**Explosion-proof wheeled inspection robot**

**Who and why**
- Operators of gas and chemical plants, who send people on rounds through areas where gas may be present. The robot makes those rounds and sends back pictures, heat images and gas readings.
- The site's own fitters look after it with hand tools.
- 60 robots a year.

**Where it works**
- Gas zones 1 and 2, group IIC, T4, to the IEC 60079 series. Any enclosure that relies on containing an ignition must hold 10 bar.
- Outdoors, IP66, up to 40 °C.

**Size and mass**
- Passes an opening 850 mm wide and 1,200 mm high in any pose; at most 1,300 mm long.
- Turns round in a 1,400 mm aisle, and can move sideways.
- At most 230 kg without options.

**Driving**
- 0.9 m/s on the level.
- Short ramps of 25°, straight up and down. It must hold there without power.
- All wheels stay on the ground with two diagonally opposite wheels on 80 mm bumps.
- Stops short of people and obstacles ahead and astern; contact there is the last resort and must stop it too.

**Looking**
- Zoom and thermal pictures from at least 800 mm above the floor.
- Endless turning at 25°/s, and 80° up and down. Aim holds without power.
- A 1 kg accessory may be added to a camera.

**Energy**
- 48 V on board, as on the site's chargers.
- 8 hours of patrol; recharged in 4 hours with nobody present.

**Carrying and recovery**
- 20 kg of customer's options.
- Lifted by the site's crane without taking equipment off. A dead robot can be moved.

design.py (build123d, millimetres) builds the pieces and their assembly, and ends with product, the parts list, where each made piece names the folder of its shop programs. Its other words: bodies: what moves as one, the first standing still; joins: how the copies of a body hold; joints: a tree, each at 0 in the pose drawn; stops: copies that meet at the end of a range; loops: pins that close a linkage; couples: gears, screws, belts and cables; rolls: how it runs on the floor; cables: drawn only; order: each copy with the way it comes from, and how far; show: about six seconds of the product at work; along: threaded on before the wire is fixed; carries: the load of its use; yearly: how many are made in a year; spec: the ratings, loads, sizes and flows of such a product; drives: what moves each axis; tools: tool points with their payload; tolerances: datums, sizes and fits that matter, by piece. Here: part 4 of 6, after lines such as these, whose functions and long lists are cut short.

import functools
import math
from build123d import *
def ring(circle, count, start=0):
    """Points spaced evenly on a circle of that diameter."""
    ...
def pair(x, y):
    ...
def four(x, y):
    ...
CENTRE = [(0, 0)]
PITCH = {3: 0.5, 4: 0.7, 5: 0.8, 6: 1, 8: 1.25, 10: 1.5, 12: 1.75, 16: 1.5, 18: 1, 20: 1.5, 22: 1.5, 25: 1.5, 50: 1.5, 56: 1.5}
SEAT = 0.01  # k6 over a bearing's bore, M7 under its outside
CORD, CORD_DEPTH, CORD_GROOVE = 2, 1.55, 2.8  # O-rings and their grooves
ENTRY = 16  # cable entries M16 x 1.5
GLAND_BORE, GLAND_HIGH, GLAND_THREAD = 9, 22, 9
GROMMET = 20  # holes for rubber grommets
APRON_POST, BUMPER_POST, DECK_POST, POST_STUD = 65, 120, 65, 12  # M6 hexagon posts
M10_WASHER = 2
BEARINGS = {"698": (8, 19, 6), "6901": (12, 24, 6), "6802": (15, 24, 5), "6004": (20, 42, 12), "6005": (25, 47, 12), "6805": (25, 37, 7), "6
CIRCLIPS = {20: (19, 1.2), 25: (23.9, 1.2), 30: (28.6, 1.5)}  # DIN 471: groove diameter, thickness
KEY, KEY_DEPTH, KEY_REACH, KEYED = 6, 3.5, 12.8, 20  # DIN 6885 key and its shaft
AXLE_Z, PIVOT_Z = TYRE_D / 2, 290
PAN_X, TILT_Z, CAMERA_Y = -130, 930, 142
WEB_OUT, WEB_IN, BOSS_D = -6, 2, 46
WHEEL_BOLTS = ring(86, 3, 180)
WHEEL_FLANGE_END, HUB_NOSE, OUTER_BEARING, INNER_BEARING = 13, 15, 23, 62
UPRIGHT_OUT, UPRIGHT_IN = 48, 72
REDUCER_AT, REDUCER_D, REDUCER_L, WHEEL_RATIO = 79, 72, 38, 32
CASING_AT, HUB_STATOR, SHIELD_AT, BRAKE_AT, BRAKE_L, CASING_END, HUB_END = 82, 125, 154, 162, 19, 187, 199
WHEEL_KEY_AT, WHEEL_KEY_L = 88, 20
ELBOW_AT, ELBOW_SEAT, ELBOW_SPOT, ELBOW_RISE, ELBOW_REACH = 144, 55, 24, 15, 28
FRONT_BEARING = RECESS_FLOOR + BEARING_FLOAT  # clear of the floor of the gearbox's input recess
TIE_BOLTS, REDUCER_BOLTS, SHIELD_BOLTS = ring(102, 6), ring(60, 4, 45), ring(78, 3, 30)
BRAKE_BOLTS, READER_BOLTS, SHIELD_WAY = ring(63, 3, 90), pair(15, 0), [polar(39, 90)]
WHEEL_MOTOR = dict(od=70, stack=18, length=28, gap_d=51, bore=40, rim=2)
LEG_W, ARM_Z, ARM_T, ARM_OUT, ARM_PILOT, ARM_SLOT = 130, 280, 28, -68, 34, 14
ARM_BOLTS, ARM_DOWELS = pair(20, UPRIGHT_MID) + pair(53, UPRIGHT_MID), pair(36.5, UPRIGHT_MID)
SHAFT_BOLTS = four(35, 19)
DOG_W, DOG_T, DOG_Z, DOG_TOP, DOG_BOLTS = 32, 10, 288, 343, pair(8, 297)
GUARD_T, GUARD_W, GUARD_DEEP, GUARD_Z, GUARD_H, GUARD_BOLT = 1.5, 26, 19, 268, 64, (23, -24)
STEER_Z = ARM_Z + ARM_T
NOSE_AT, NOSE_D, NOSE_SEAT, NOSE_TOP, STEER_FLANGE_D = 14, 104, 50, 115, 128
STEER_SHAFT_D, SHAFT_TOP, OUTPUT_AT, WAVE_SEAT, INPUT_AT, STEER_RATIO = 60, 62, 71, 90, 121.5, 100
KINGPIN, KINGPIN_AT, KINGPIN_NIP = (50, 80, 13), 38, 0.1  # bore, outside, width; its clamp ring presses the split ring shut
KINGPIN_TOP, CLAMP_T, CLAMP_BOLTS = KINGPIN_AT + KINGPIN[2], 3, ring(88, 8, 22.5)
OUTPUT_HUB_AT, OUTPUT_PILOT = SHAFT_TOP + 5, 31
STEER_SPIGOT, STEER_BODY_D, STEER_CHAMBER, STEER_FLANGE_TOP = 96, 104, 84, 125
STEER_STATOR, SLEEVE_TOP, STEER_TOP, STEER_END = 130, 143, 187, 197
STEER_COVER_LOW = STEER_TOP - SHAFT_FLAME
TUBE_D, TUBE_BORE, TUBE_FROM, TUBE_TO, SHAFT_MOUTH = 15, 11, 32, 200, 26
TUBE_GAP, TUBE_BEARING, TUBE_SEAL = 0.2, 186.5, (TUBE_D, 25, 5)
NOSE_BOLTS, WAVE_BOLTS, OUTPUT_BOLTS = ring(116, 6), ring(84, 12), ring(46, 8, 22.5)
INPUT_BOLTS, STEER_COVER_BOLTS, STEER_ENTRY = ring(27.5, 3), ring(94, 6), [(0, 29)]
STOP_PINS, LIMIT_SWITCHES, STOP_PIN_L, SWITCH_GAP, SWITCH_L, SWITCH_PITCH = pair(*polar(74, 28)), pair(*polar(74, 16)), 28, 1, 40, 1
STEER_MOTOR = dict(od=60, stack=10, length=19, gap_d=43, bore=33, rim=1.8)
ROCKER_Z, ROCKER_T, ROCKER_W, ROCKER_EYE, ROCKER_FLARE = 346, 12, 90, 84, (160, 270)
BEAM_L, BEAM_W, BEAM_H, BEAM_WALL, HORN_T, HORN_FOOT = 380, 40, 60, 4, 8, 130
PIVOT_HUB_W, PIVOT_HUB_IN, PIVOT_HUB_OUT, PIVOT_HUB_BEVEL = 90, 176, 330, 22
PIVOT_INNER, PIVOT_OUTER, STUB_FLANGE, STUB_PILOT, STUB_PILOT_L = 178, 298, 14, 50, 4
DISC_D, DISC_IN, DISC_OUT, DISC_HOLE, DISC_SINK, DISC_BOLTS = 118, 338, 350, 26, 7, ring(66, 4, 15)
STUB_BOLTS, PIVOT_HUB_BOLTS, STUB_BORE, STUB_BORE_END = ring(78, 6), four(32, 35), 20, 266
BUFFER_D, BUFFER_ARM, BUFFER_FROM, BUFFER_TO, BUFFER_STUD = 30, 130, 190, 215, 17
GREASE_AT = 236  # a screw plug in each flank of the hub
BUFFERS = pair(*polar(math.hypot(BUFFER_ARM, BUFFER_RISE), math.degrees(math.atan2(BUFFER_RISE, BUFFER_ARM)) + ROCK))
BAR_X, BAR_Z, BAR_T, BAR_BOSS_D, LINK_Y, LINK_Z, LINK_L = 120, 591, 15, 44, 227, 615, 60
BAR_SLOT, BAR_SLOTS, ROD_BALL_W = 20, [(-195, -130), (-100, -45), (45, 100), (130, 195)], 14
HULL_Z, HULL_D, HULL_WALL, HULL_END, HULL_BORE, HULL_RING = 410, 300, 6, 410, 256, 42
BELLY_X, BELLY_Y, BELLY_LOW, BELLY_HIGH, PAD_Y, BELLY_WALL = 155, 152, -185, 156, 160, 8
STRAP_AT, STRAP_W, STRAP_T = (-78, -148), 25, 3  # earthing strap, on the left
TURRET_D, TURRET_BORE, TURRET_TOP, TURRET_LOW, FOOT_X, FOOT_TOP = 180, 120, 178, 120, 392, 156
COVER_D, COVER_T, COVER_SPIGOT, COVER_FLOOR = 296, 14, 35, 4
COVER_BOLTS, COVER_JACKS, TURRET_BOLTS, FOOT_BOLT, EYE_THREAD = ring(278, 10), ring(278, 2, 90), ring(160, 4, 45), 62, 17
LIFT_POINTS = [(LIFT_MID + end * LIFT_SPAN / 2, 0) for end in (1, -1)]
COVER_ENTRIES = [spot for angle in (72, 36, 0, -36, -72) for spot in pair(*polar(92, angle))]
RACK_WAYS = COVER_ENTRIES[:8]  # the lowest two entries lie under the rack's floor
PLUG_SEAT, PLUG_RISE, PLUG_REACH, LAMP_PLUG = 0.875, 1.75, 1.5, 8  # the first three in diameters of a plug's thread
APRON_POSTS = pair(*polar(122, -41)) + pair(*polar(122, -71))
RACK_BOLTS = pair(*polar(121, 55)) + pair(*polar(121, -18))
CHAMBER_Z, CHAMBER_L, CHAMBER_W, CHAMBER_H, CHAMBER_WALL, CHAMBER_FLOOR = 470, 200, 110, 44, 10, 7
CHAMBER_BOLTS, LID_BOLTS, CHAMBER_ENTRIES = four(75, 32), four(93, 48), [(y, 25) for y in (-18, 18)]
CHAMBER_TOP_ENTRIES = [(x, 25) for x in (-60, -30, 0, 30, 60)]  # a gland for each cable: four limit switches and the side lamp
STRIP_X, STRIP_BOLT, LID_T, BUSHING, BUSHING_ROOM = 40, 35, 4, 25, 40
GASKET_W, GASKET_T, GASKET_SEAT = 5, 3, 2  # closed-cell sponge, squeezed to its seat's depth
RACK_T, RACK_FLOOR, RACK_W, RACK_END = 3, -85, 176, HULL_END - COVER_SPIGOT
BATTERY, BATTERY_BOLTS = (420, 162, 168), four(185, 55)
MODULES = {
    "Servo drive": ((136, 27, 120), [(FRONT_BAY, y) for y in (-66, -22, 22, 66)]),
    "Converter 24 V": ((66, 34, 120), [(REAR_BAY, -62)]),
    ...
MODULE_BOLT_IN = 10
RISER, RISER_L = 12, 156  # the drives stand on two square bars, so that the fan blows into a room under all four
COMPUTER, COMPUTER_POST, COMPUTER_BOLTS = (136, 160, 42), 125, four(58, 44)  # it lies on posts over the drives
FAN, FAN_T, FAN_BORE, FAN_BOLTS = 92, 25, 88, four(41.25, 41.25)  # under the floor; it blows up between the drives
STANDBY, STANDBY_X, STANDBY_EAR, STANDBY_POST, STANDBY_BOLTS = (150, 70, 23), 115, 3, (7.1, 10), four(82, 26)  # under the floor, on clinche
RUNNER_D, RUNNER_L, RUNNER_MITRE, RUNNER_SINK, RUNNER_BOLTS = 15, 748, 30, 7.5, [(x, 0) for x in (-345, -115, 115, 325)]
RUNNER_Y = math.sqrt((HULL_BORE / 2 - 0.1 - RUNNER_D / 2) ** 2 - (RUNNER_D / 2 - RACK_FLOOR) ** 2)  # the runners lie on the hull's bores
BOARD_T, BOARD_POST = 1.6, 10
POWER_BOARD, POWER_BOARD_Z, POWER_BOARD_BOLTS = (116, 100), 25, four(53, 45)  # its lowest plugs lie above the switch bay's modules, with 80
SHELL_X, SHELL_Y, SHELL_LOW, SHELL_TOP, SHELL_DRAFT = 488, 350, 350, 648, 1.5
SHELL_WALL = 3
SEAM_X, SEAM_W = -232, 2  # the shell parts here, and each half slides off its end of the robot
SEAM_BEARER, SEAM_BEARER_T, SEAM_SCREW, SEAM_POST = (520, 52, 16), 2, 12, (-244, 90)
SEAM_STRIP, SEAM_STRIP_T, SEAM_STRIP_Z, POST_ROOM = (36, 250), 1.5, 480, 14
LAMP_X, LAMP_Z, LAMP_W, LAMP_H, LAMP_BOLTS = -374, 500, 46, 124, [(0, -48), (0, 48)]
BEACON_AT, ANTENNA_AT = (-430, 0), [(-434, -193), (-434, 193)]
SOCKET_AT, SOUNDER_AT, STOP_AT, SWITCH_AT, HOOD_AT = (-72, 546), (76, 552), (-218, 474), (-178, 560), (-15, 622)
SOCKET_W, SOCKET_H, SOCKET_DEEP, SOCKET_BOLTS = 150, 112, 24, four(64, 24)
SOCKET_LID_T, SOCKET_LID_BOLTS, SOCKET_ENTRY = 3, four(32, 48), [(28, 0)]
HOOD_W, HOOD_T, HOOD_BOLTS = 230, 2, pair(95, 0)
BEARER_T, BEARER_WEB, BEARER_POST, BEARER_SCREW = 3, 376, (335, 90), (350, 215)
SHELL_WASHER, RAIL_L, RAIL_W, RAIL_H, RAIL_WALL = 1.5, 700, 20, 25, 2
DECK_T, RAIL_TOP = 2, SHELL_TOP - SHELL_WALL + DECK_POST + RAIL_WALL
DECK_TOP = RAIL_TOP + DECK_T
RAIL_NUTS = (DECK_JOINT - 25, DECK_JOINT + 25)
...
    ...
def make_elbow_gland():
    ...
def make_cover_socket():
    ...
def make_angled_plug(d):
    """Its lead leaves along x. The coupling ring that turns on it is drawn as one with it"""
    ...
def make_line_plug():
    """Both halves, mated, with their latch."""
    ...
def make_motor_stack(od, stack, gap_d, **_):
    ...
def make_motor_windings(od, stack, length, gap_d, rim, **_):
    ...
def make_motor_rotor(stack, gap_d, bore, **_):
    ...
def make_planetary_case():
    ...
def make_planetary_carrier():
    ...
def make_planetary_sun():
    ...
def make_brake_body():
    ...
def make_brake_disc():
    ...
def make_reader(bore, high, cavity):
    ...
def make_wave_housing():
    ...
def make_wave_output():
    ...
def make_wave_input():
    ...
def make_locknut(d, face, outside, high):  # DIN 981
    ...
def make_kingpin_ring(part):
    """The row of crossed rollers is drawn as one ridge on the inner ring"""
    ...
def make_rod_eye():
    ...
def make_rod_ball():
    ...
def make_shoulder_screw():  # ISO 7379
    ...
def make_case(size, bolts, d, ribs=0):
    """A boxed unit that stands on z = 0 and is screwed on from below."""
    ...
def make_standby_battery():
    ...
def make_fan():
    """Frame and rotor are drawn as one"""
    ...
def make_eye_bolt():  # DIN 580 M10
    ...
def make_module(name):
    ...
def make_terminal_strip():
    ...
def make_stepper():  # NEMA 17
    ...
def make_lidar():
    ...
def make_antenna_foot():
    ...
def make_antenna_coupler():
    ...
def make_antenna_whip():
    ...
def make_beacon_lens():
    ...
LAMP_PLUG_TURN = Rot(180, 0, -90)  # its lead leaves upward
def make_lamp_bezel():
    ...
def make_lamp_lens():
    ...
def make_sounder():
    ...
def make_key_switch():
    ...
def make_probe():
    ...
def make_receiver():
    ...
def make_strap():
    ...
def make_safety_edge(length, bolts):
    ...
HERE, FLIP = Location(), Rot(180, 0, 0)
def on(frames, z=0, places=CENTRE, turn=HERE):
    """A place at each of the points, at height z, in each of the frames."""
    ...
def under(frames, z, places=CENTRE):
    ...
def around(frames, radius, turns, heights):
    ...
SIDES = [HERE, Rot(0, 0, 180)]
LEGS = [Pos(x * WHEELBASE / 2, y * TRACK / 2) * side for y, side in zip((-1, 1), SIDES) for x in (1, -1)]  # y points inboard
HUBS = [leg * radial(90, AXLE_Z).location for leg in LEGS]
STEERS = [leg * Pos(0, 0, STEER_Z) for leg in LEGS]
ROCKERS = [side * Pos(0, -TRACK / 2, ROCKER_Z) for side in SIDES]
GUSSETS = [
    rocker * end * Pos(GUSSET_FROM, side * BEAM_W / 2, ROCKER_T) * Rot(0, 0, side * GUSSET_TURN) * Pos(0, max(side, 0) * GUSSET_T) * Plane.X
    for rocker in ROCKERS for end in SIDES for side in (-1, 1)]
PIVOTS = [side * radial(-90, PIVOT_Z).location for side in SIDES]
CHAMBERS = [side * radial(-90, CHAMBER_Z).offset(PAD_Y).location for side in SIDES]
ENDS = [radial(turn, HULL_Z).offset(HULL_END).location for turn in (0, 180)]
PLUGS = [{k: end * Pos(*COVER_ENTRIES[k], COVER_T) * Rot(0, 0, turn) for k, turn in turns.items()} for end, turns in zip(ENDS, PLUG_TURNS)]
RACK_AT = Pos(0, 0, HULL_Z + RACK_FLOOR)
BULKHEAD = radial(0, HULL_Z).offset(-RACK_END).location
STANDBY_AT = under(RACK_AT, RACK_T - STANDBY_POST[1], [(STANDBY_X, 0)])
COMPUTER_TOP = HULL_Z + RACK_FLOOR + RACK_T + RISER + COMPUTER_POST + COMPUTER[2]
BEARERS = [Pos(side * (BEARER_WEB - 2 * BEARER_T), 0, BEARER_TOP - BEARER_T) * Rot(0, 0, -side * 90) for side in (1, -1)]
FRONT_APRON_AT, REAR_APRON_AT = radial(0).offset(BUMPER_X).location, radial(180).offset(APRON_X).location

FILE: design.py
MOUNT_AT = REAR_APRON_AT * Pos(0, MOUNT_Z, APRON_T + MOUNT_DEEP - MOUNT_T)
SKID_AT = FRONT_APRON_AT * Pos(0, FRONT_APRON_KNEE, -APRON_T) * Rot(90 - SKID, 0, 0) * Pos(0, 0, APRON_T) * Rot(0, 0, 180)
EYES = [FRONT_APRON_AT * Pos(*OBSTACLE_EYE, APRON_T), SKID_AT * Pos(*DROP_EYE, APRON_T)]
WING_EDGES = [
    Pos(BUMPER_X - APRON_T - aft, y) * radial(side * WING_SWEEP, APRON_TOP - 2 * APRON_T - SHORT_EDGE_DOWN).offset(2 * APRON_T).location
    for side in (-1, 1) for y, aft in [on_wing(APRON_T + WING_L / 2, side)]]
REAR_EDGE = radial(180, REAR_APRON_LOW - 2 * APRON_T - SHORT_EDGE_DOWN).offset(-SHELF_EDGE[0][0]).location
SENSOR_BRACKETS = [Pos(x * SENSOR_X, y * SENSOR_Y, APRON_TOP - APRON_T - SENSOR_T) * Rot(0, 0, turn) for x, y, turn in ((1, -1, 270), (1, 1, 0), (-1, 1, 90), (-1, -1, 180))]
SENSOR_TAB_AT = Pos(0, SENSOR_BASE / 2, -SENSOR_T) * Rot(-SENSOR_FOLD, 0, 0) * Pos(*SENSOR_EYE, SENSOR_T) * FLIP
FLOOR_EYES = [bracket * Rot(0, 0, turn) * SENSOR_TAB_AT for bracket in SENSOR_BRACKETS for turn in (90, 180)]
DISTRIBUTORS = [Pos(DISTRIBUTOR_X, 0, APRON_TOP - APRON_T) * Rot(0, 0, 90) * FLIP, REAR_APRON_AT * Pos(0, DISTRIBUTOR_Z) * FLIP]
LAMPS = [face.location for face in LAMP_FACES]
LAMP_PLUGS, RELEASE = on(LAMPS, -SHELL_WALL, turn=LAMP_PLUG_TURN), RELEASE_FACE.location
SOCKET, SOUNDER, STOP, SWITCH, HOOD = (on_rear(place).location for place in (SOCKET_AT, SOUNDER_AT, STOP_AT, SWITCH_AT, HOOD_AT))
ANTENNAS, BEACON, PROBE = [Pos(*place, SHELL_TOP) for place in ANTENNA_AT], Pos(*BEACON_AT, SHELL_TOP), PROBE_FACE.location
LIDAR_AT, HATCHES = Pos(LIDAR_X, 0, DECK_TOP), on(HERE, DECK_TOP, LIFT_POINTS)
HORN_EYES = [Pos(0, side * LINK_Y, LINK_Z) * Rot(0, -90, 0) for side in (-1, 1)]
HORN_BOLTS = [side * radial(90, LINK_Z).offset(-LINK_Y).location for side in SIDES]  # z points inboard from the ball's middle
BAR_EYES = [Pos(BAR_X, side * LINK_Y, LINK_Z) * radial(0).location for side in (-1, 1)]
LINKS = [Pos(BAR_X / 2, side * LINK_Y, LINK_Z) * radial(0).location for side in (-1, 1)]
BAR_ENDS, BAR_AT = [(BAR_X, -LINK_Y), (BAR_X, LINK_Y)], Pos(BAR_X, 0, BAR_Z)
FOOT_AT, HEAD_AT = Pos(PAN_X, 0, HULL_Z + TURRET_TOP), Pos(PAN_X, 0, HEAD_Z)
TILT_FRAME = HEAD_AT * radial(90, TILT_AT).location
TILT_SHAFT_AT = TILT_FRAME * Rot(0, 0, 90)
TILT_ENDS = [TILT_SHAFT_AT * Rot(0, 180, 0), TILT_SHAFT_AT]  # y points forward
CAMERAS = [HEAD_AT * Pos(0, side * CAMERA_Y) * radial(0, TILT_AT).location for side in (-1, 1)]
CAMERA_BACKS = [camera * Rot(0, 180, 0) * Pos(0, 0, CAMERA_L / 2) for camera in CAMERAS]
SLEDS = [camera * Pos(SLED_W / 2, 0, -CAMERA_L / 2 - BACK_FLOOR) * Rot(0, -90, 0) for camera in CAMERAS]
BLOCKS = [camera * Pos(0, SLED_TOP + BLOCK[1] / 2, BLOCK_X) for camera in CAMERAS]
POD_AT = HEAD_AT * radial(0, POD_Z).location
HEAD_BOARD_Z = PAN_HUB_TOP + HEAD_POST_L
DRIVES = [HEAD_AT * Pos(0, 0, PAN_WHEEL_AT) * Rot(0, 0, PAN_DRIVE_TURN), TILT_FRAME * Pos(0, 0, TILT_WHEEL_Y)]
WORM_WHEELS = [DRIVES[0], DRIVES[1] * Rot(0, 0, 90)]
WORMS = [drive * Pos(0, WORM_Y) * radial(0).location * Rot(0, 0, 180) for drive in DRIVES]
STEPPERS = [drive * Pos(0, STEPPER_Y) * radial(0, STEPPER_Z).offset(NEAR_WALL[0]).location for drive in DRIVES]
MESH = math.degrees(math.atan2(STEPPER_Z, STEPPER_Y - WORM_Y))
PINION_TURN = (MESH + 180 + (MESH * GEAR_TEETH / 360 + 0.5) * 360 / PINION_TEETH) % (360 / PINION_TEETH)
PINIONS = [stepper * Rot(0, 0, PINION_TURN) for stepper in STEPPERS]
LINE_PLUGS = on(HERE, COMPUTER_TOP, in_front_bay([(52, -14), (52, 30)])) + [HEAD_AT * radial(90, TILT_AT + STEPPER_Y).offset(TILT_WHEEL_Y + STEPPER_Z + STEPPER_W / 2).location]


def middle(cut):
    return cut[1] + cut[2] / 2


def threads(d, places, start, end, male=False, pitch=None):
    return [{"male": male, "d": d, "pitch": pitch or PITCH[d], "from": [x, y, start], "to": [x, y, end]} for x, y in places]


def stud(d, length, pitch=None):
    return threads(d, CENTRE, 0, -length, True, pitch)


PARTS = {}  # name: (entry in the product, shape's maker, places)


def made(name, material, finish, places, **more):
    folder = name.lower().replace(" ", "_")
    PARTS[name] = ({"folder": folder, "material": material, "finish": finish, **more}, globals()["make_" + folder], places)


def bought(name, what, maker, sizes, places, material=None, finish=None, grams=None, **more):
    entry = {"bought": what, "material": material, "finish": finish, "grams": grams, **more}
    build = (lambda: maker(**sizes)) if isinstance(sizes, dict) else (lambda: maker(*sizes))
    PARTS[name] = ({key: value for key, value in entry.items() if value}, build, places)


def screw(name, d, length, places, finish="stainless steel"):
    bought(name, f"ISO4762 M{d}x{length}", make_cap_screw, (d, length), places, finish=finish)


def button(name, d, length, places, finish="stainless steel"):
    bought(name, f"ISO7380 M{d}x{length}", make_button_screw, (d, length), places, finish=finish)


def washer(name, places):
    bought(name, "ISO7089 M10", make_sleeve, (10.5, 20, M10_WASHER), places, finish="stainless steel")


def bearing(name, size, places):
    bore, outside, wide = BEARINGS[size]
    what = f"BEARING {size}" if bore < 30 else f"ball bearing {size}-2RS, {bore} x {outside} x {wide}"
    grams = (outside**2 - bore**2) * wide / 250 if bore >= 30 else 0
    bought(name + " inner", what, make_inner_ring, (size,), places, grams and STEEL, "steel", round(0.3 * grams))
    bought(name + " outer", what, make_outer_ring, (size,), places, grams and STEEL, "steel", round(0.7 * grams))


def seal(name, sizes, places):
    bought(name, "rotary shaft seal {} x {} x {}, type A, nbr".format(*sizes), make_seal, sizes, places, "rubber", "black rubber", round((sizes[1] ** 2 - sizes[0] ** 2) * sizes[2] / 580))


def o_ring(name, cut, frames):
    bought(name, f"ORING {cut[0]:g}x{CORD}", make_o_ring, (cut,), on(frames, middle(cut)), finish="black rubber")


def circlip(name, d, places):
    bought(name, f"shaft circlip DIN 471 {d} x {CIRCLIPS[d][1]}", make_circlip, (d,), places, "spring steel", "blackened steel", round(d / 12, 1), flexible=True)


def key(name, length, frames, z):
    bought(name, f"parallel key DIN6885 A {KEY} x {KEY} x {length}", make_key, (length,), around(frames, KEYED / 2 - KEY_DEPTH, [0], [z]), "steel C45", "steel", round(length / 4))


def gland(name, places):
    bought(name, "flameproof barrier gland M16 x 1.5 with sealing washer", make_gland, (), places, "brass", "nickel", 38, threads=stud(ENTRY, GLAND_THREAD))


def angled_plug(name, d, pitch, grams, places):
    bought(name, f"angled cable plug for hazardous areas, keyed, with coupling ring M{d} x {pitch}", make_angled_plug, (d,), places, "PA6 and brass", "black nickel", grams, threads=threads(d, CENTRE, 0.3 * d, PLUG_SEAT * d, pitch=pitch))


def panel_nut(name, d, frames, wall=SHELL_WALL):
    bought(name, f"hex lock nut M{d}x{PITCH[d]}", make_nut, (d, d + 4, 3), under(frames, -wall), "brass", "nickel", round(d / 4), threads=threads(d, CENTRE, 0, 3))


def post(name, d, flats, length, reach, places):
    bought(name, f"hexagon standoff M{d} x {length}, male and female", make_post, (d, flats, length, reach), places, "stainless steel 303", "stainless steel", round(flats**2 * length / 150), threads=stud(d, reach) + threads(d, CENTRE, length, length - 2.5 * d))


def clinch(name, places):
    bought(name, "CLINCH M6", make_clinch_nut, (), places)


def grommet(name, hole, wall, bore, places):
    bought(name, f"rubber cable grommet for a {hole} hole in {wall} sheet, bore {bore}", make_grommet, (hole, wall, bore), places, "rubber", "black rubber", 2)


def eye_bolt(name, places):
    bought(name, "eye bolt DIN580 M10, 230 kg, stainless A2", make_eye_bolt, (), places, "stainless steel", "stainless steel", 93, threads=stud(10, EYE_THREAD))

def motor(name, what, sizes, grams, places):
    what = f"frameless torque motor {what}, 48 V, Hall sensors"
    bought(name + " stack", what, make_motor_stack, sizes, places, "laminated silicon steel", "steel", grams[0])
    bought(name + " windings", what, make_motor_windings, sizes, places, "copper, potted", "copper", grams[1])
    bought(name + " rotor", what, make_motor_rotor, sizes, places, "steel ring with neodymium magnets", "nickel", grams[2])


ALU, SHEET, CAST, SHAFT, STAINLESS, STEEL = "aluminium 6061-T6", "aluminium 5052-H32", "aluminium A356", "alloy steel 42CrMo4", "stainless steel 316", "bearing steel"
BLACK, YELLOW, RED, POLISHED, BRIGHT = "#1d1d20 paint", "#f6dc8c paint", "#8e2632 paint", "polished stainless steel", "aluminium"
PLATED, BUFFED = "nickel", "polished aluminium"
# Screws are stainless A4-80, some of them blackened, or class 12.9 where friction carries torque in a dry room. All take thread locker.
BLACK_SCREW, HIGH_TENSILE = "black stainless steel", "blackened steel"

# Wheels and hub units
made("Tyre", "rubber NR", "black rubber", HUBS)  # an antistatic compound
made("Rim", CAST, "#cfd1d4 paint", HUBS)
washer("Wheel washer", under(HUBS, WEB_OUT, WHEEL_BOLTS))
button("Wheel bolt", 10, 20, under(HUBS, WEB_OUT - M10_WASHER, WHEEL_BOLTS))
made("Wheel shaft", SHAFT, PLATED, HUBS)
made("Hub housing", ALU, BLACK, HUBS)
o_ring("Hub housing O-ring", HUB_HOUSING_GROOVE, HUBS)
seal("Wheel seal", (30, 47, 7), on(HUBS, HUB_NOSE))
bearing("Outer wheel bearing", "6005", on(HUBS, OUTER_BEARING))  # tight on the turning shaft; its outer ring, whose load stands still, slides into an H7 seat
bearing("Inner wheel bearing", "6004", on(HUBS, INNER_BEARING))
circlip("Wheel circlip", 20, on(HUBS, WHEEL_SHAFT_GROOVE[1]))
key("Wheel key", WHEEL_KEY_L, HUBS, WHEEL_KEY_AT)
for part, maker, grams in (("case", make_planetary_case, 690), ("carrier", make_planetary_carrier, 210), ("sun", make_planetary_sun, 12)):
    bought("Wheel reducer " + part, f"planetary gearbox, two stages, 72 mm, {WHEEL_RATIO} to 1, 45 N m, 90 N m peak", maker, (), on(HUBS, REDUCER_AT), "alloy steel", "grey steel", grams)
screw("Wheel reducer screw", 5, 45, on(HUBS, REDUCER_AT + REDUCER_L - 5.5, REDUCER_BOLTS), HIGH_TENSILE)
made("Motor casing", ALU, BLACK, HUBS)
motor("Wheel motor", "70 x 18, bore 40, 1.25 N m, 4 N m peak", WHEEL_MOTOR, (161, 110, 112), on(HUBS, HUB_STATOR))
made("Motor shaft", "steel C45", "steel", HUBS)
made("End shield", "steel C45", "steel", HUBS)
bearing("Front motor bearing", "6901", on(HUBS, FRONT_BEARING))  # it floats in the gearbox's input recess
bearing("Motor bearing", "6901", on(HUBS, SHIELD_AT))
screw("Shield screw", 3, 16, on(HUBS, BRAKE_AT, SHIELD_BOLTS))
BRAKE = "slim spring-applied brake 2.5 N m, 24 V 10 W, 71 x 19"  # 80 N m at the wheel: over the ramp's 72, under the gearbox's 90
bought("Brake body", BRAKE, make_brake_body, (), on(HUBS, BRAKE_AT), "mild steel", "zinc steel", 370, threads=threads(3, READER_BOLTS, BRAKE_L, BRAKE_L - 6))
bought("Brake disc", BRAKE, make_brake_disc, (), on(HUBS, BRAKE_AT), "steel hub with linings", "dark grey steel", 35)
screw("Brake screw", 3, 25, on(HUBS, BRAKE_AT + BRAKE_L, BRAKE_BOLTS))
WHEEL_ENCODER = "magnetic encoder kit, bore 10, 5 V, 4096 steps"
bought("Wheel encoder reader", WHEEL_ENCODER, make_reader, (19, 8, 6), on(HUBS, BRAKE_AT + BRAKE_L), "potted board", "green plastic", 12)
bought("Wheel encoder ring", WHEEL_ENCODER, make_sleeve, (10, 18, 4), on(HUBS, BRAKE_AT + BRAKE_L + 1), "ferrite on steel", "dark grey steel", 5)
screw("Wheel encoder screw", 3, 12, on(HUBS, BRAKE_AT + BRAKE_L + 8, READER_BOLTS))
made("Hub cover", ALU, BLACK, HUBS)
o_ring("Hub cover O-ring", HUB_COVER_GROOVE, HUBS)
screw("Tie bolt", 6, 140, on(HUBS, HUB_END - 6, TIE_BOLTS))
bought("Elbow gland", "flameproof elbow gland M16 x 1.5 with sealing washer", make_elbow_gland, (), around(HUBS, ELBOW_SEAT, [90], [ELBOW_AT]), "brass", "black nickel", 70, threads=stud(ENTRY, GLAND_THREAD))

# Legs
made("Upright", ALU, BLACK, HUBS)
made("Steering arm", ALU, BLACK, on(LEGS, ARM_Z))
bought("Arm dowel", "ISO2338 6x20", make_dowel, (6, 20), on(LEGS, ARM_Z - 10, ARM_DOWELS))
screw("Arm screw", 8, 35, on(LEGS, STEER_Z - 8.5, ARM_BOLTS))
screw("Leg screw", 8, 30, under(LEGS, ARM_Z + 8.5, SHAFT_BOLTS))
made("Stop dog", "stainless steel 304", "stainless steel", around(LEGS, -ARM_OUT, [-90], [DOG_Z]))
button("Dog screw", 8, 25, on(around(LEGS, DOG_T - ARM_OUT, [-90], [0]), 0, DOG_BOLTS))
made("Cable guard", SHEET, BLACK, on(HUBS, UPRIGHT_IN + GUARD_DEEP - GUARD_T, [(0, GUARD_Z - AXLE_Z)]))
button("Guard screw", 4, 8, on(HUBS, UPRIGHT_IN + GUARD_T, pair(GUARD_BOLT[0], GUARD_Z - AXLE_Z + GUARD_BOLT[1])))

# Steering units
made("Steering shaft", SHAFT, PLATED, STEERS)
made("Cable tube", "stainless steel 304", "stainless steel", on(STEERS, TUBE_FROM))
bought("Tube bush", "ribbed rubber end bush for 15 x 2 tube, bore 9", make_end_bush, (), on(STEERS, TUBE_TO), "rubber", "black rubber", 1)
made("Steering nose", ALU, BLACK, STEERS)
seal("Steering seal", (STEER_SHAFT_D, 80, 8), on(STEERS, NOSE_AT))
KINGPIN_BEARING = "crossed roller bearing 50 x 80 x 13, split outer ring, 20.9 kN"
for part, grams in (("inner", 113), ("outer", 157)):
    bought("Kingpin bearing " + part, KINGPIN_BEARING, make_kingpin_ring, (part,), on(STEERS, KINGPIN_AT), STEEL, "ground steel", grams)
made("Clamp ring", "stainless steel 304", "stainless steel", on(STEERS, KINGPIN_TOP))
screw("Clamp ring screw", 4, 10, on(STEERS, KINGPIN_TOP + CLAMP_T, CLAMP_BOLTS), HIGH_TENSILE)
bought("Kingpin locknut", "self-locking bearing locknut KM10, M50 x 1.5", make_locknut, (50, 61, 70, 11), on(STEERS, KINGPIN_TOP), "steel", "steel", 140, threads=threads(KINGPIN[0], CENTRE, 0, 11))
made("Coupling ring", "steel C45", "blackened steel", STEERS)
made("Steering housing", ALU, BLACK, STEERS)
o_ring("Steering housing O-ring", STEERING_HOUSING_GROOVE, STEERS)
WAVE = f"strain wave reducer, hollow unit 20, {STEER_RATIO} to 1, 40 N m, 82 N m peak, bore 21"
bought("Steering reducer housing", WAVE, make_wave_housing, (), under(STEERS, WAVE_SEAT), "alloy steel", "grey steel", 938)
bought("Steering reducer output", WAVE, make_wave_output, (), under(STEERS, WAVE_SEAT), STEEL, "bright steel", 276, threads=threads(4, OUTPUT_BOLTS, 19, 11))
bought("Steering reducer input", WAVE, make_wave_input, (), under(STEERS, WAVE_SEAT), "alloy steel", "bright steel", 120, threads=threads(3, ring(27.5, 6), -31.5, -27))
screw("Steering reducer screw", 3, 16, under(STEERS, WAVE_SEAT - 8, WAVE_BOLTS))
made("Output hub", "steel C45", "blackened steel", STEERS)
screw("Output screw", 4, 10, under(STEERS, OUTPUT_HUB_AT, OUTPUT_BOLTS), HIGH_TENSILE)
motor("Steering motor", "60 x 10, bore 33, 0.5 N m, 1.7 N m peak", STEER_MOTOR, (68, 70, 54), on(STEERS, STEER_STATOR))
made("Rotor sleeve", ALU, BRIGHT, STEERS)
screw("Sleeve screw", 3, 25, on(STEERS, SLEEVE_TOP, INPUT_BOLTS))
STEER_ENCODER = "absolute magnetic encoder kit, bore 15, 5 V, 17 bit"
bought("Steering encoder reader", STEER_ENCODER, make_reader, (17, 6, 6), on(STEERS, STEER_COVER_LOW - 6), "potted board", "green plastic", 9)
bought("Steering encoder ring", STEER_ENCODER, make_sleeve, (TUBE_D + 0.05, 23, 5), on(STEERS, STEER_COVER_LOW - 11.5), "ferrite on steel", "dark grey steel", 8)
screw("Steering encoder screw", 3, 12, under(STEERS, STEER_COVER_LOW - 6, READER_BOLTS))
made("Steering cover", ALU, BLACK, STEERS)
o_ring("Steering cover O-ring", STEERING_COVER_GROOVE, STEERS)
bearing("Tube bearing", "6802", on(STEERS, TUBE_BEARING))  # its outer ring floats under the seal
seal("Tube seal", TUBE_SEAL, under(STEERS, STEER_END))
screw("Steering cover screw", 4, 20, on(STEERS, STEER_END, STEER_COVER_BOLTS))
gland("Steering gland", on(STEERS, STEER_END, STEER_ENTRY))
screw("Steering unit screw", 6, 90, on(STEERS, STEER_FLANGE_TOP, NOSE_BOLTS))
bought("Stop pin", f"ISO2338 10x{STOP_PIN_L}", make_dowel, (10, STOP_PIN_L), on(LEGS, ROCKER_Z + ROCKER_T - STOP_PIN_L, STOP_PINS), finish="stainless steel")
SWITCH_DOWN = ROCKER_Z + ROCKER_T - DOG_TOP - SWITCH_GAP  # set by its thread and its lock nut
bought("Limit switch", "encapsulated inductive proximity switch M8 x 1, 24 V, range 2, with lock nut", make_stack, (-SWITCH_DOWN, (8, 0), (11, 4), (8, SWITCH_L - SWITCH_DOWN)),
       on(LEGS, ROCKER_Z + ROCKER_T, LIMIT_SWITCHES), "stainless steel", "stainless steel", 14, threads=stud(8, SWITCH_DOWN, SWITCH_PITCH))

# Rockers and differential
made("Rocker plate", ALU, BLACK, ROCKERS)
made("Rocker beam", ALU, BLACK, on(ROCKERS, ROCKER_T + BEAM_H / 2))
made("Rocker gusset", ALU, BLACK, GUSSETS)
made("Rocker horn", ALU, BLACK, around(ROCKERS, -HORN_T / 2, [-90], [ROCKER_T + BEAM_H]))
made("Pivot hub", ALU, RED, PIVOTS)
screw("Pivot hub screw", 8, 30, on(ROCKERS, ROCKER_T, PIVOT_HUB_BOLTS))
button("Grease plug", 6, 10, around(PIVOTS, PIVOT_HUB_W / 2, (0, 180), [GREASE_AT]))
made("Stub axle", SHAFT, PLATED, PIVOTS)
screw("Stub axle screw", 8, 20, on(PIVOTS, PAD_Y + STUB_FLANGE - 7, STUB_BOLTS))
bearing("Inner pivot bearing", "6007", on(PIVOTS, PIVOT_INNER))
bearing("Outer pivot bearing", "6005", on(PIVOTS, PIVOT_OUTER))
bought("Pivot locknut", "self-locking bearing locknut KM5, M25 x 1.5", make_locknut, (25, 32, 38, 7), on(PIVOTS, NUT_AT), "steel", "steel", 28, threads=threads(25, CENTRE, 0, 7))
made("Pivot disc", ALU, "#e4e4e6 paint", PIVOTS)
screw("Disc screw", 6, 25, on(PIVOTS, DISC_OUT - DISC_SINK, DISC_BOLTS), BLACK_SCREW)
made("Buffer pin", "stainless steel 303", "stainless steel", on(PIVOTS, 0, BUFFERS), threads=threads(12, CENTRE, PAD_Y - BUFFER_STUD, PAD_Y - 3, True))
made("Buffer", "rubber NR", "black rubber", on(PIVOTS, BUFFER_FROM, BUFFERS))
made("Differential bar", ALU, BRIGHT, [BAR_AT])
bought("Bar bush", "oil-soaked bronze collar bush 16 x 22 x 16", make_collar_bush, (), [BAR_AT], "sintered bronze", "bronze", 24)
bought("Bar washer", "PTFE thrust washer 16 x 30 x 1.8", make_sleeve, (16.2, 30, 1.8), on(BAR_AT, BAR_T), "PTFE", "white plastic", 2)
bought("Bar pin", "shoulder screw ISO 7379 16 x 20, M12", make_shoulder_screw, (), on(BAR_AT, 17), "alloy steel", "steel", 80, threads=threads(12, CENTRE, -20, -36, True))
made("Link", "stainless steel 303", "stainless steel", LINKS)
ROD_END = "rod end M10, male, right-hand, bore 10, 14 kN"
for end, places in (("Horn", HORN_EYES), ("Bar", BAR_EYES)):
    bought(end + " rod end", ROD_END, make_rod_eye, (), places, "zinc steel", "zinc steel", 37, threads=threads(10, CENTRE, -48, -19, True))
    bought(end + " rod ball", ROD_END, make_rod_ball, (), places, STEEL, "chrome", 17)
bought("Link nut", "ISO4035 M10", make_nut, (10, 16, 5), [place for link in LINKS for place in under(link, -LINK_L / 2) + on(link, LINK_L / 2)], finish="stainless steel")
washer("Horn washer", under(HORN_BOLTS, -ROD_BALL_W / 2))
screw("Horn screw", 10, 40, on(HORN_BOLTS, ROD_BALL_W / 2))
bought("Horn nut", "ISO7040 M10", make_lock_nut, (), under(HORN_BOLTS, -ROD_BALL_W / 2 - M10_WASHER - HORN_T), finish="stainless steel")
washer("Bar end washer", on(HERE, BAR_Z + BAR_T, BAR_ENDS))
screw("Bar end screw", 10, 30, on(HERE, LINK_Z + ROD_BALL_W / 2, BAR_ENDS))

# Hull
BUFFER_THREADS = [{"male": False, "d": 12, "pitch": PITCH[12], "from": [x, side * PAD_Y, z], "to": [x, side * (PAD_Y - BUFFER_STUD - 2.7), z]} for side in (-1, 1) for x, z in raised(BUFFERS, PIVOT_ON_HULL)]
made("Hull", CAST, BLACK, on(HERE, HULL_Z), threads=BUFFER_THREADS)
STRAP = on(radial(90, HULL_Z).location, PAD_Y, STRAP_BOLT)  # on a bare face; it leads static charge to the ground
bought("Earthing strap", "earthing strap 25 x 3, conductive rubber, with a steel eye", make_strap, (), STRAP, "rubber", "black rubber", 30)
screw("Strap screw", 6, 12, on(STRAP, STRAP_T))
made("End cover", ALU, BLACK, ENDS)
o_ring("End cover O-ring", END_COVER_GROOVE, ENDS)
screw("End cover screw", 8, 30, on(ENDS, COVER_T, COVER_BOLTS))
for end, frames in zip(("Front", "Rear"), PLUGS):  # each has the insert for its lead: 20 A, signal, Ethernet or coaxial
    bought(end + " socket", "flameproof potted bulkhead socket M16 x 1.5, keyed, with sealing washer", make_cover_socket, (), list(frames.values()), "brass", "nickel", 32,
           threads=stud(ENTRY, GLAND_THREAD) + threads(ENTRY, CENTRE, 4, PLUG_SEAT * ENTRY, True))
    angled_plug(end + " plug", ENTRY, PITCH[ENTRY], 30, list(frames.values()))
SPARE_ENTRIES = [spot for k, spot in enumerate(COVER_ENTRIES) if k not in PLUGS[0]]
bought("Stopping plug", "flameproof stopping plug M16 x 1.5 with sealing washer", make_gland, (ENTRY, 0, GLAND_THREAD, 6), on(ENDS[0], COVER_T, SPARE_ENTRIES), "brass", "nickel", 24, threads=stud(ENTRY, GLAND_THREAD))
made("Terminal chamber", ALU, BLACK, CHAMBERS)
screw("Chamber screw", 6, 16, on(CHAMBERS, CHAMBER_FLOOR, CHAMBER_BOLTS))
bought("Line bushing", "flameproof potted line bushing M25 x 1.5", make_gland, (BUSHING, 17, 16, 8), CHAMBERS, "brass", "nickel", 60, threads=stud(BUSHING, 16))
bought("Terminal strip", "increased-safety terminal strip, two decks of 12 ways, 20 A", make_terminal_strip, (), on(CHAMBERS, CHAMBER_FLOOR, pair(STRIP_X, 0)), "PA6", "grey plastic", 70)
screw("Strip screw", 3, 12, on(CHAMBERS, CHAMBER_FLOOR + 6, four(STRIP_X, STRIP_BOLT)))
gland("Chamber gland", on(around(CHAMBERS, CHAMBER_L / 2, (0, 180), [0]), 0, CHAMBER_ENTRIES))
gland("Switch gland", on(around(CHAMBERS, CHAMBER_W / 2, [90], [0]), 0, CHAMBER_TOP_ENTRIES))
made("Chamber gasket", "foam", "black rubber", [place for at in CHAMBERS for place in under(at, GASKET_SEAT) + on(at, CHAMBER_H - GASKET_SEAT)])  # self-adhesive EPDM sponge
made("Chamber lid", SHEET, BLACK, on(CHAMBERS, CHAMBER_H))
screw("Lid screw", 5, 12, on(CHAMBERS, CHAMBER_H + LID_T, LID_BOLTS))

# Rack
made("Rack", SHEET, BRIGHT, [RACK_AT])
made("Runner", "acetal (POM)", "black plastic", on(RACK_AT, 0, [(0, -RUNNER_Y), (0, RUNNER_Y)]))
screw("Runner screw", 4, 10, under(RACK_AT, RUNNER_SINK - RUNNER_D, RUNNER_SCREWS))
bought("Fan", "ball-bearing circulating fan, 92 frame, 25 deep, 24 V 3 W, 80 m3/h", make_fan, (), under(RACK_AT, 0, in_front_bay(CENTRE)), "PBT", "black plastic", 85)
screw("Fan screw", 4, 30, under(RACK_AT, -FAN_T, in_front_bay(FAN_BOLTS)))
grommet("Rack grommet", GROMMET, RACK_T, 13, on(BULKHEAD, 0, RACK_WAYS))
screw("Rack screw", 6, 16, on(BULKHEAD, RACK_T, RACK_BOLTS))
bought("Battery", "lithium iron phosphate battery pack 48 V 40 Ah with management board, protection and thermistor", make_case, (BATTERY, BATTERY_BOLTS, 6), on(RACK_AT, RACK_T), "cells in a steel case", "blue paint", 21000, threads=threads(6, BATTERY_BOLTS, 0, 15))
screw("Battery screw", 6, 16, under(RACK_AT, 0, BATTERY_BOLTS))
for name, what, finish, grams in (
    ("Servo drive", "two-channel servo drive 48 V, 2 x 12 A, 25 A peak, CAN, with safe torque off, brake and encoder ports", "aluminium", 560),
    ("Converter 24 V", "DC converter 48 V to 24 V 200 W", "aluminium", 480),
    ("Converter 12 V", "DC converter 48 V to 12 V 100 W", "aluminium", 380),
    ("Router", "Wi-Fi and 5G router 12 V 8 W with Ethernet switch and antenna isolators", "dark grey paint", 330),
    ("Safety relay", "two-channel safety relay 24 V with intrinsically safe inputs, muting, 2 instant and 4 delayed contacts of 6 A", "yellow plastic", 170),
    ("Inertial unit", "inertial measuring unit 12 V 1 W", "red paint", 70),
    ("Contactor", "DC contactor 48 V 100 A, coil 24 V", "black plastic", 220),
    ("Precharge relay", "precharge relay 48 V with a 22 ohm resistor and a voltage monitor, coil 24 V", "grey plastic", 70),
    ("Brake chopper", "brake chopper with its resistor, 56 V, 100 W, 1 kW for 10 s", "aluminium", 380),
    ("Charge diode", "ideal-diode module 100 V 30 A", "aluminium", 60),
    ("Main fuse", "fuse 63 A 80 V in its holder", "black plastic", 70),
):
    bought(name, what, make_module, (name,), on(RACK_AT, module_foot(name), MODULES[name][1]), "boxed unit", finish, grams, threads=threads(4, pair(MODULES[name][0][0] / 2 - MODULE_BOLT_IN, 0), 0, 10))
bought("Computer", "fanless industrial computer 12 V 35 W with CAN, Ethernet and RS485", make_case, (COMPUTER, COMPUTER_BOLTS, 4),
       on(RACK_AT, RACK_T + RISER + COMPUTER_POST, in_front_bay(CENTRE)), "boxed unit", "dark grey paint", 1300, threads=threads(4, COMPUTER_BOLTS, 0, 10))
post("Computer post", 4, 7, COMPUTER_POST, 7, under(RACK_AT, RACK_T + RISER + COMPUTER_POST, in_front_bay(COMPUTER_BOLTS)))
screw("Module screw", 4, 10, under(RACK_AT, 0, MODULE_BOLTS))
made("Riser", ALU, BRIGHT, on(RACK_AT, RACK_T, in_front_bay(pair(COMPUTER_BOLTS[1][0], 0))))
screw("Riser screw", 4, 22, under(RACK_AT, 0, RISER_BOLTS))
bought("Standby battery", "standby battery 24 V 1.5 Ah, lithium iron phosphate, with charger, protection, thermistor and fused outputs", make_standby_battery, (), STANDBY_AT, "cells in an aluminium case", "blue paint", 460)
bought("Standby standoff", f"STANDOFF M4x{STANDBY_POST[1]}", make_sleeve, (4, *STANDBY_POST), under(RACK_AT, RACK_T, STANDBY_POSTS))
screw("Standby screw", 4, 10, on(STANDBY_AT, STANDBY_EAR, STANDBY_BOLTS))
bought("Line plug", "keyed in-line plug and socket, 8 ways, on an adhesive mount", make_line_plug, (), LINE_PLUGS, "PA6", "white plastic", 4)
made("Power board", "FR4", "green", on(BULKHEAD, BOARD_POST, [(0, POWER_BOARD_Z)]))
bought("Board standoff", f"STANDOFF M3x{BOARD_POST}", make_sleeve, (3, 4.2, BOARD_POST), on(BULKHEAD, 0, raised(POWER_BOARD_BOLTS, POWER_BOARD_Z)))
screw("Power board screw", 3, 8, on(BULKHEAD, BOARD_POST + BOARD_T, raised(POWER_BOARD_BOLTS, POWER_BOARD_Z)))

# Shell and deck
made("Bearer", SHEET, BRIGHT, BEARERS)
screw("Bearer screw", 8, 16, on(HERE, HULL_Z + FOOT_TOP + BEARER_T, four(FOOT_X, FOOT_BOLT)))
clinch("Bearer nut", under(HERE, BEARER_TOP - BEARER_T, [(side * x, y) for side in (1, -1) for x, across in (BEARER_POST, BEARER_SCREW) for y in (-across, across)]))
made("Shell", "ABS", YELLOW, [HERE])  # its paint is antistatic
made("Rear shell", "ABS", YELLOW, [HERE])
made("Seam strip", "ABS", BLACK, on([face.location for face in SEAM_FACES], -SHELL_WALL - SEAM_STRIP_T))  # solvent-cemented; it grows and shrinks with the shell
made("Seam bearer", SHEET, BRIGHT, [Pos(SEAM_X, 0, BEARER_TOP - SEAM_BEARER_T)])
clinch("Seam nut", under(HERE, BEARER_TOP - SEAM_BEARER_T, SEAM_NUTS))

bought("Shell washer", "wide washer 6.4 x 20 x 1.5", make_sleeve, (6.4, 20, SHELL_WASHER), on(HERE, SHELL_TOP, FRONT_SCREWS + REAR_SCREWS), "stainless steel", "stainless steel", 3)
button("Shell screw", 6, 16, on(HERE, SHELL_TOP + SHELL_WASHER, FRONT_SCREWS + REAR_SCREWS))
post("Deck post", 6, 10, DECK_POST, POST_STUD, on(HERE, BEARER_TOP, FRONT_POSTS + SEAM_POSTS + REAR_POSTS))
RAILS = under(HERE, RAIL_TOP, [(0, -BEARER_POST[1]), (0, BEARER_POST[1])])
made("Deck rail", "aluminium 6063-T6", BRIGHT, RAILS)
clinch("Rail nut", on(RAILS, RAIL_WALL, [(x, 0) for x in RAIL_NUTS]))
made("Rear deck", SHEET, "#2c2c30 paint", on(HERE, DECK_TOP - DECK_T))
made("Front deck", SHEET, "#2c2c30 paint", on(HERE, DECK_TOP - DECK_T))
button("Deck screw", 6, 12, on(HERE, DECK_TOP, REAR_DECK_BOLTS + FRONT_DECK_BOLTS), BLACK_SCREW)
grommet("Deck grommet", GROMMET, DECK_T, 12, on(LIDAR_AT, -DECK_T))
made("Lidar base", ALU, "#b4c4c0 paint", [LIDAR_AT])
screw("Lidar base screw", 5, 12, under(LIDAR_AT, -DECK_T, LIDAR_BASE_BOLTS))
bought("Lidar", "flameproof 3D lidar, 16 lines, 12 V 9 W", make_lidar, (), on(LIDAR_AT, LIDAR_BASE_H), "aluminium and glass", "#141416 paint", 1300, threads=threads(5, LIDAR_BOLTS, 0, 10))
screw("Lidar screw", 5, 16, under(LIDAR_AT, LIDAR_BASE_H - 8, LIDAR_BOLTS))
ANTENNA = "whip antenna 2.4 and 5 GHz, M16 foot"
bought("Antenna foot", ANTENNA, make_antenna_foot, (), ANTENNAS, "aluminium", "#33361f paint", 55, threads=stud(16, 14))
bought("Antenna coupler", ANTENNA, make_antenna_coupler, (), ANTENNAS, "brass", "nickel", 45)
bought("Antenna whip", ANTENNA, make_antenna_whip, (), ANTENNAS, "glass-fibre tube", "black plastic", 60)
panel_nut("Antenna nut", 16, ANTENNAS)
BEACON_UNIT = "encapsulated LED beacon 24 V 3 W, M20 foot"
bought("Beacon base", BEACON_UNIT, make_stack, (-14, (20, 0), (60, 30)), [BEACON], "aluminium", "#3a2628 paint", 190, threads=stud(20, 14))
bought("Beacon lens", BEACON_UNIT, make_beacon_lens, (), [BEACON], "PC", "#4e2a2a plastic", 70)
panel_nut("Beacon nut", 20, BEACON)
LAMP = "encapsulated LED marker lamp 24 V 2 W, with brass inserts and an M8 socket"
bought("Side lamp", LAMP, make_lamp_bezel, (), LAMPS, "PC, potted", "#7668b8 plastic", 45, threads=threads(4, LAMP_BOLTS, 0, 6.5) + stud(LAMP_PLUG, SHELL_WALL + PLUG_SEAT * LAMP_PLUG, 1))
bought("Side lamp lens", LAMP, make_lamp_lens, (), LAMPS, "PC", "#f0eeff plastic", 12)
button("Lamp screw", 4, 8, under(LAMPS, -SHELL_WALL, LAMP_BOLTS))
angled_plug("Lamp plug", LAMP_PLUG, 1, 5, LAMP_PLUGS)
made("Socket housing", ALU, "#25282a paint", [SOCKET])
made("Socket gasket", "foam", "black rubber", under(SOCKET, SOCKET_LID_T + GASKET_SEAT))  # self-adhesive EPDM sponge
made("Socket lid", SHEET, "#25282a paint", [SOCKET])
button("Socket lid screw", 4, 10, under(SOCKET, 0, SOCKET_LID_BOLTS))
gland("Socket gland", under(SOCKET, 0, SOCKET_ENTRY))
panel_nut("Socket gland nut", ENTRY, under(SOCKET, 0, SOCKET_ENTRY), SOCKET_LID_T)
button("Socket housing screw", 5, 16, under(SOCKET, -SHELL_WALL, SOCKET_BOLTS))
bought("Charging socket", "flameproof charging socket 48 V 20 A with screw cap, M25", make_stack, (-16, (BUSHING, 0), (64, 5), (56, 16)), on(SOCKET, SOCKET_DEEP), "aluminium", "#25282a paint", 160, threads=stud(BUSHING, 16))
made("Rain hood", SHEET, YELLOW, [HOOD])
button("Hood screw", 4, 10, on(HOOD, HOOD_T, HOOD_BOLTS))
bought("Hood nut", "ISO4032 M4", make_nut, (4, 7, 3.2), under(HOOD, -SHELL_WALL, HOOD_BOLTS), finish="stainless steel")
bought("Sounder", "encapsulated sounder and microphone 12 V 1 W, M20", make_sounder, (), [SOUNDER], "stainless steel", "#c8c0ae paint", 210, threads=stud(20, 14))
panel_nut("Sounder nut", 20, SOUNDER)
STOP_UNIT = "flameproof emergency stop button 22 mm, 30 mm head, twist release, 2 NC"
bought("Stop button", STOP_UNIT, make_stack, (-45, (20, -14), (22, 0), (29, 8), (16, 14)), [STOP], "PA6", "black plastic", 60, threads=stud(22, 14))
bought("Stop button head", STOP_UNIT, lambda: turned(profile([(20, 14), (32, 18), (32, 25), (22, 29)])), (), [STOP], "PA6", "#6a2414 plastic", 10)
panel_nut("Stop button nut", 22, STOP)
bought("Power switch", "flameproof rotary switch 22 mm, 1 NO", make_key_switch, (), [SWITCH], "PA6", "black plastic", 60, threads=stud(22, 14))
panel_nut("Power switch nut", 22, SWITCH)
bought("Release button", "flameproof push button 22 mm, spring return, 2 NO", make_stack, (-45, (20, -14), (22, 0), (29, 8), (22, 11)), [RELEASE], "PA6", "black plastic", 60, threads=stud(22, 14))
panel_nut("Release button nut", 22, RELEASE)
bought("Gas probe", "flameproof gas sensor head on a gooseneck, 12 V 1 W, RS485, M16", make_probe, (), [PROBE], "stainless steel", "black paint", 240, threads=stud(16, 14))
panel_nut("Gas probe nut", 16, PROBE)

# Aprons
post("Bumper post", 6, 10, BUMPER_POST, POST_STUD, on(ENDS[0], COVER_T, APRON_POSTS))
post("Apron post", 6, 10, APRON_POST, POST_STUD, on(ENDS[1], COVER_T, APRON_POSTS))
made("Front apron", "structural steel S355", BLACK, [FRONT_APRON_AT])
made("Rear apron", SHEET, YELLOW, [REAR_APRON_AT])
button("Apron screw", 6, 12, on([FRONT_APRON_AT, REAR_APRON_AT], APRON_T, raised(APRON_POSTS, HULL_Z)), BLACK_SCREW)
for name, length, bolts, places, finish in (
    ("Safety edge", EDGE_L, EDGE_BOLTS, on(FRONT_APRON_AT, APRON_T, [(0, EDGE_Z)]), "black rubber"),
    ("Wing edge", SHORT_EDGE_L, SHORT_EDGE_BOLTS, WING_EDGES, "black rubber"),
    ("Rear edge", SHORT_EDGE_L, SHORT_EDGE_BOLTS, [REAR_EDGE], "#8e2632 plastic"),
):
    bought(name, f"safety contact edge {length} x 22 x 30 on its rail, two channels", make_safety_edge, (length, bolts), places, "EPDM on aluminium", finish, round(190 * length / EDGE_L), threads=threads(6, bolts, 0, 9))
button("Edge screw", 6, 10, under(FRONT_APRON_AT, 0, raised(EDGE_BOLTS, EDGE_Z)))
button("Short edge screw", 6, 10, under([*WING_EDGES, REAR_EDGE], -APRON_T, SHORT_EDGE_BOLTS))
for name, places, wall in (("Infrared sensor", EYES, APRON_T), ("Floor sensor", FLOOR_EYES, SENSOR_T)):
    bought(name, "encapsulated infrared distance sensor M18, 12 V", make_stack, (-26, (18, 0), (23, 4)), places, "brass", "black nickel", 40, threads=stud(18, 26))
    panel_nut(name + " nut", 18, places, wall)
made("Sensor bracket", SHEET, BLACK, SENSOR_BRACKETS)
clinch("Sensor bracket nut", under(SENSOR_BRACKETS, 0, SENSOR_NUTS))
button("Sensor bracket screw", 6, 10, on(SENSOR_BRACKETS, SENSOR_T + APRON_T, SENSOR_NUTS))
bought("Distributor", "potted distributor for six sensors, with keyed M8 sockets", make_case, (DISTRIBUTOR, DISTRIBUTOR_BOLTS, 4), DISTRIBUTORS, "boxed unit", "black plastic", 60, threads=threads(4, DISTRIBUTOR_BOLTS, 0, 10))
button("Distributor screw", 4, 10, under(DISTRIBUTORS, -APRON_T, DISTRIBUTOR_BOLTS), BLACK_SCREW)
eye_bolt("Tow eye", on(HERE, APRON_TOP, TOW_EYES))
bought("Tow eye nut", "ISO7040 M10", make_lock_nut, (), under(HERE, APRON_TOP - APRON_T, TOW_EYES), finish="stainless steel")
grommet("Apron grommet", RECEIVER_WAY, APRON_T, 32, on(REAR_APRON_AT, 0, [(0, RECEIVER_LEAD)]))
clinch("Mount nut", under(REAR_APRON_AT, 0, MOUNT_BOLTS))
clinch("Shelf nut", on(HERE, REAR_APRON_LOW + APRON_T, SHELF_BOLTS))
made("Receiver mount", SHEET, "#d2d0d0 paint", [MOUNT_AT])
button("Mount screw", 6, 12, on(REAR_APRON_AT, APRON_T + MOUNT_T, MOUNT_BOLTS), BLACK_SCREW)
bought("Charging receiver", "encapsulated wireless charging receiver 48 V 600 W, with brass inserts", make_receiver, (), on(MOUNT_AT, MOUNT_T), "potted coil and ferrite", "#2a2c33 plastic", 2600, threads=threads(6, RECEIVER_BOLTS, 0, 13))
button("Receiver screw", 6, 12, under(MOUNT_AT, 0, RECEIVER_BOLTS))
made("Shelf", SHEET, RED, on(HERE, REAR_APRON_LOW - APRON_T))
grommet("Shelf grommet", GROMMET, APRON_T, 13, on(HERE, REAR_APRON_LOW - APRON_T, SHELF_WAY))
button("Shelf screw", 6, 12, under(HERE, REAR_APRON_LOW - APRON_T, SHELF_BOLTS))

# Pan-tilt head
made("Pedestal", ALU, BLACK, [FOOT_AT])
o_ring("Pedestal O-ring", PEDESTAL_GROOVE, FOOT_AT)
screw("Pedestal screw", 8, 30, on(FOOT_AT, 14, TURRET_BOLTS))
made("Spindle", STAINLESS, "stainless steel", [HEAD_AT * Rot(0, 0, PAN_DRIVE_TURN)])
o_ring("Spindle O-ring", SPINDLE_SEAL_GROOVE, HEAD_AT)
screw("Spindle screw", 6, 16, on(HEAD_AT, 5, SPINDLE_BOLTS))
made("Pan hub", ALU, BRIGHT, [HEAD_AT])
o_ring("Pan hub O-ring", PAN_HUB_GROOVE, HEAD_AT)
seal("Pan seal", (40, 62, 7), on(HEAD_AT, PAN_HUB_FROM))
bearing("Lower pan bearing", "6007", on(HEAD_AT, PAN_LOWER))
bearing("Upper pan bearing", "6006", on(HEAD_AT, PAN_UPPER))
circlip("Pan circlip", 30, on(HEAD_AT, PAN_HUB_TOP))
made("Worm wheel", "phosphor bronze", "bronze", WORM_WHEELS)
bought("Worm wheel set screw", "ISO4026 M5x6", make_set_screw, (5, 6), around(WORM_WHEELS[1:], TILT_SHAFT_FLAT[0] + 6, [0], [WHEEL_SET]))  # the pan's wheel has a clutch instead
bought("Clutch ring", "tolerance ring 22 x 25 x 20, slipping at 12 N m", make_sleeve, (CLUTCH_RING[0], CLUTCH_RING[1] + SEAT, CLUTCH_RING[2]), on(HEAD_AT, CLUTCH_AT - 1 - CLUTCH_RING[2]), "spring steel", "steel", 6)  # its waves are drawn as a plain sleeve
bought("Clutch washer", "thrust washer 20.2 x 35 x 1.5", make_sleeve, CLUTCH_WASHER, on(HEAD_AT, CLUTCH_AT), "stainless steel", "stainless steel", 8)
circlip("Clutch circlip", 20, on(HEAD_AT, CLUTCH_GROOVE[1]))
bought("Home magnet", "neodymium magnet 4 x 2", make_stack, (0, (4, 2)), around(WORM_WHEELS, 16.8, [MAGNET_TURN], [WHEEL_SET]), "neodymium", "nickel", 0.2)
made("Tilt stop", "stainless steel 304", "stainless steel", on(WORM_WHEELS[1], WHEEL_HUB_END - TILT_STOP_T))
button("Tilt stop screw", 3, 8, under(WORM_WHEELS[1], WHEEL_HUB_END - TILT_STOP_T, TILT_STOP_BOLTS))
made("Drive bracket", ALU, BRIGHT, DRIVES)
screw("Pan bracket screw", 5, 20, on(DRIVES[0], BRACKET_FLOOR, BRACKET_BOLTS), HIGH_TENSILE)
bought("Pan bracket dowel", "ISO2338 4x20", make_dowel, (4, 20), on(DRIVES[0], BRACKET_BASE - 8, BRACKET_DOWEL))
screw("Hanger screw", 4, 65, under(DRIVES[1] * radial(90).location, BRACKET_Y[0], HANGER_BOLTS), HIGH_TENSILE)
bought("Hanger sleeve", f"spacer sleeve 4.3 x 12 x {HANGER_L:g}", make_sleeve, (4.3, 12, HANGER_L), on(DRIVES[1] * radial(90).location, BRACKET_Y[1] + HANGER_SHIM, HANGER_BOLTS), "aluminium", "aluminium", 5)
bought("Hanger shim", "laminated shim washer 4.3 x 12 x 1, peels in leaves of 0.05", make_sleeve, (4.3, 12, HANGER_SHIM), on(DRIVES[1] * radial(90).location, BRACKET_Y[1], HANGER_BOLTS), "stainless steel", "stainless steel", 0.4)
made("Worm", SHAFT, "steel", WORMS)
bearing("Far worm bearing", "698", on(WORMS, FAR_WALL[0] + 2))
bearing("Near worm bearing", "698", on(WORMS, NEAR_WALL[0]))
RETAINERS = [drive * Pos(0, WORM_Y) * radial(0).offset(NEAR_WALL[1]).location for drive in DRIVES]
made("Bearing retainer", "stainless steel 304", "stainless steel", RETAINERS)
button("Retainer screw", 3, 6, on(RETAINERS, RETAINER_T, RETAINER_BOLTS))
made("Spur gear", "brass C360", "brass", on(WORMS, SPUR_AT))
bought("Spur gear set screw", "ISO4026 M4x6", make_set_screw, (4, 6), around(WORMS, WORM_FLAT[0] + 6, [0], [SPUR_AT + SPUR_SET]))
STEPPER = "hybrid stepping motor, 42 mm flange, 24 V 1.7 A, 0.42 N m"
bought("Stepper", STEPPER, make_stepper, (), STEPPERS, "aluminium and laminated steel", "black paint", 230, threads=threads(3, STEPPER_BOLTS, 0, -4.5))
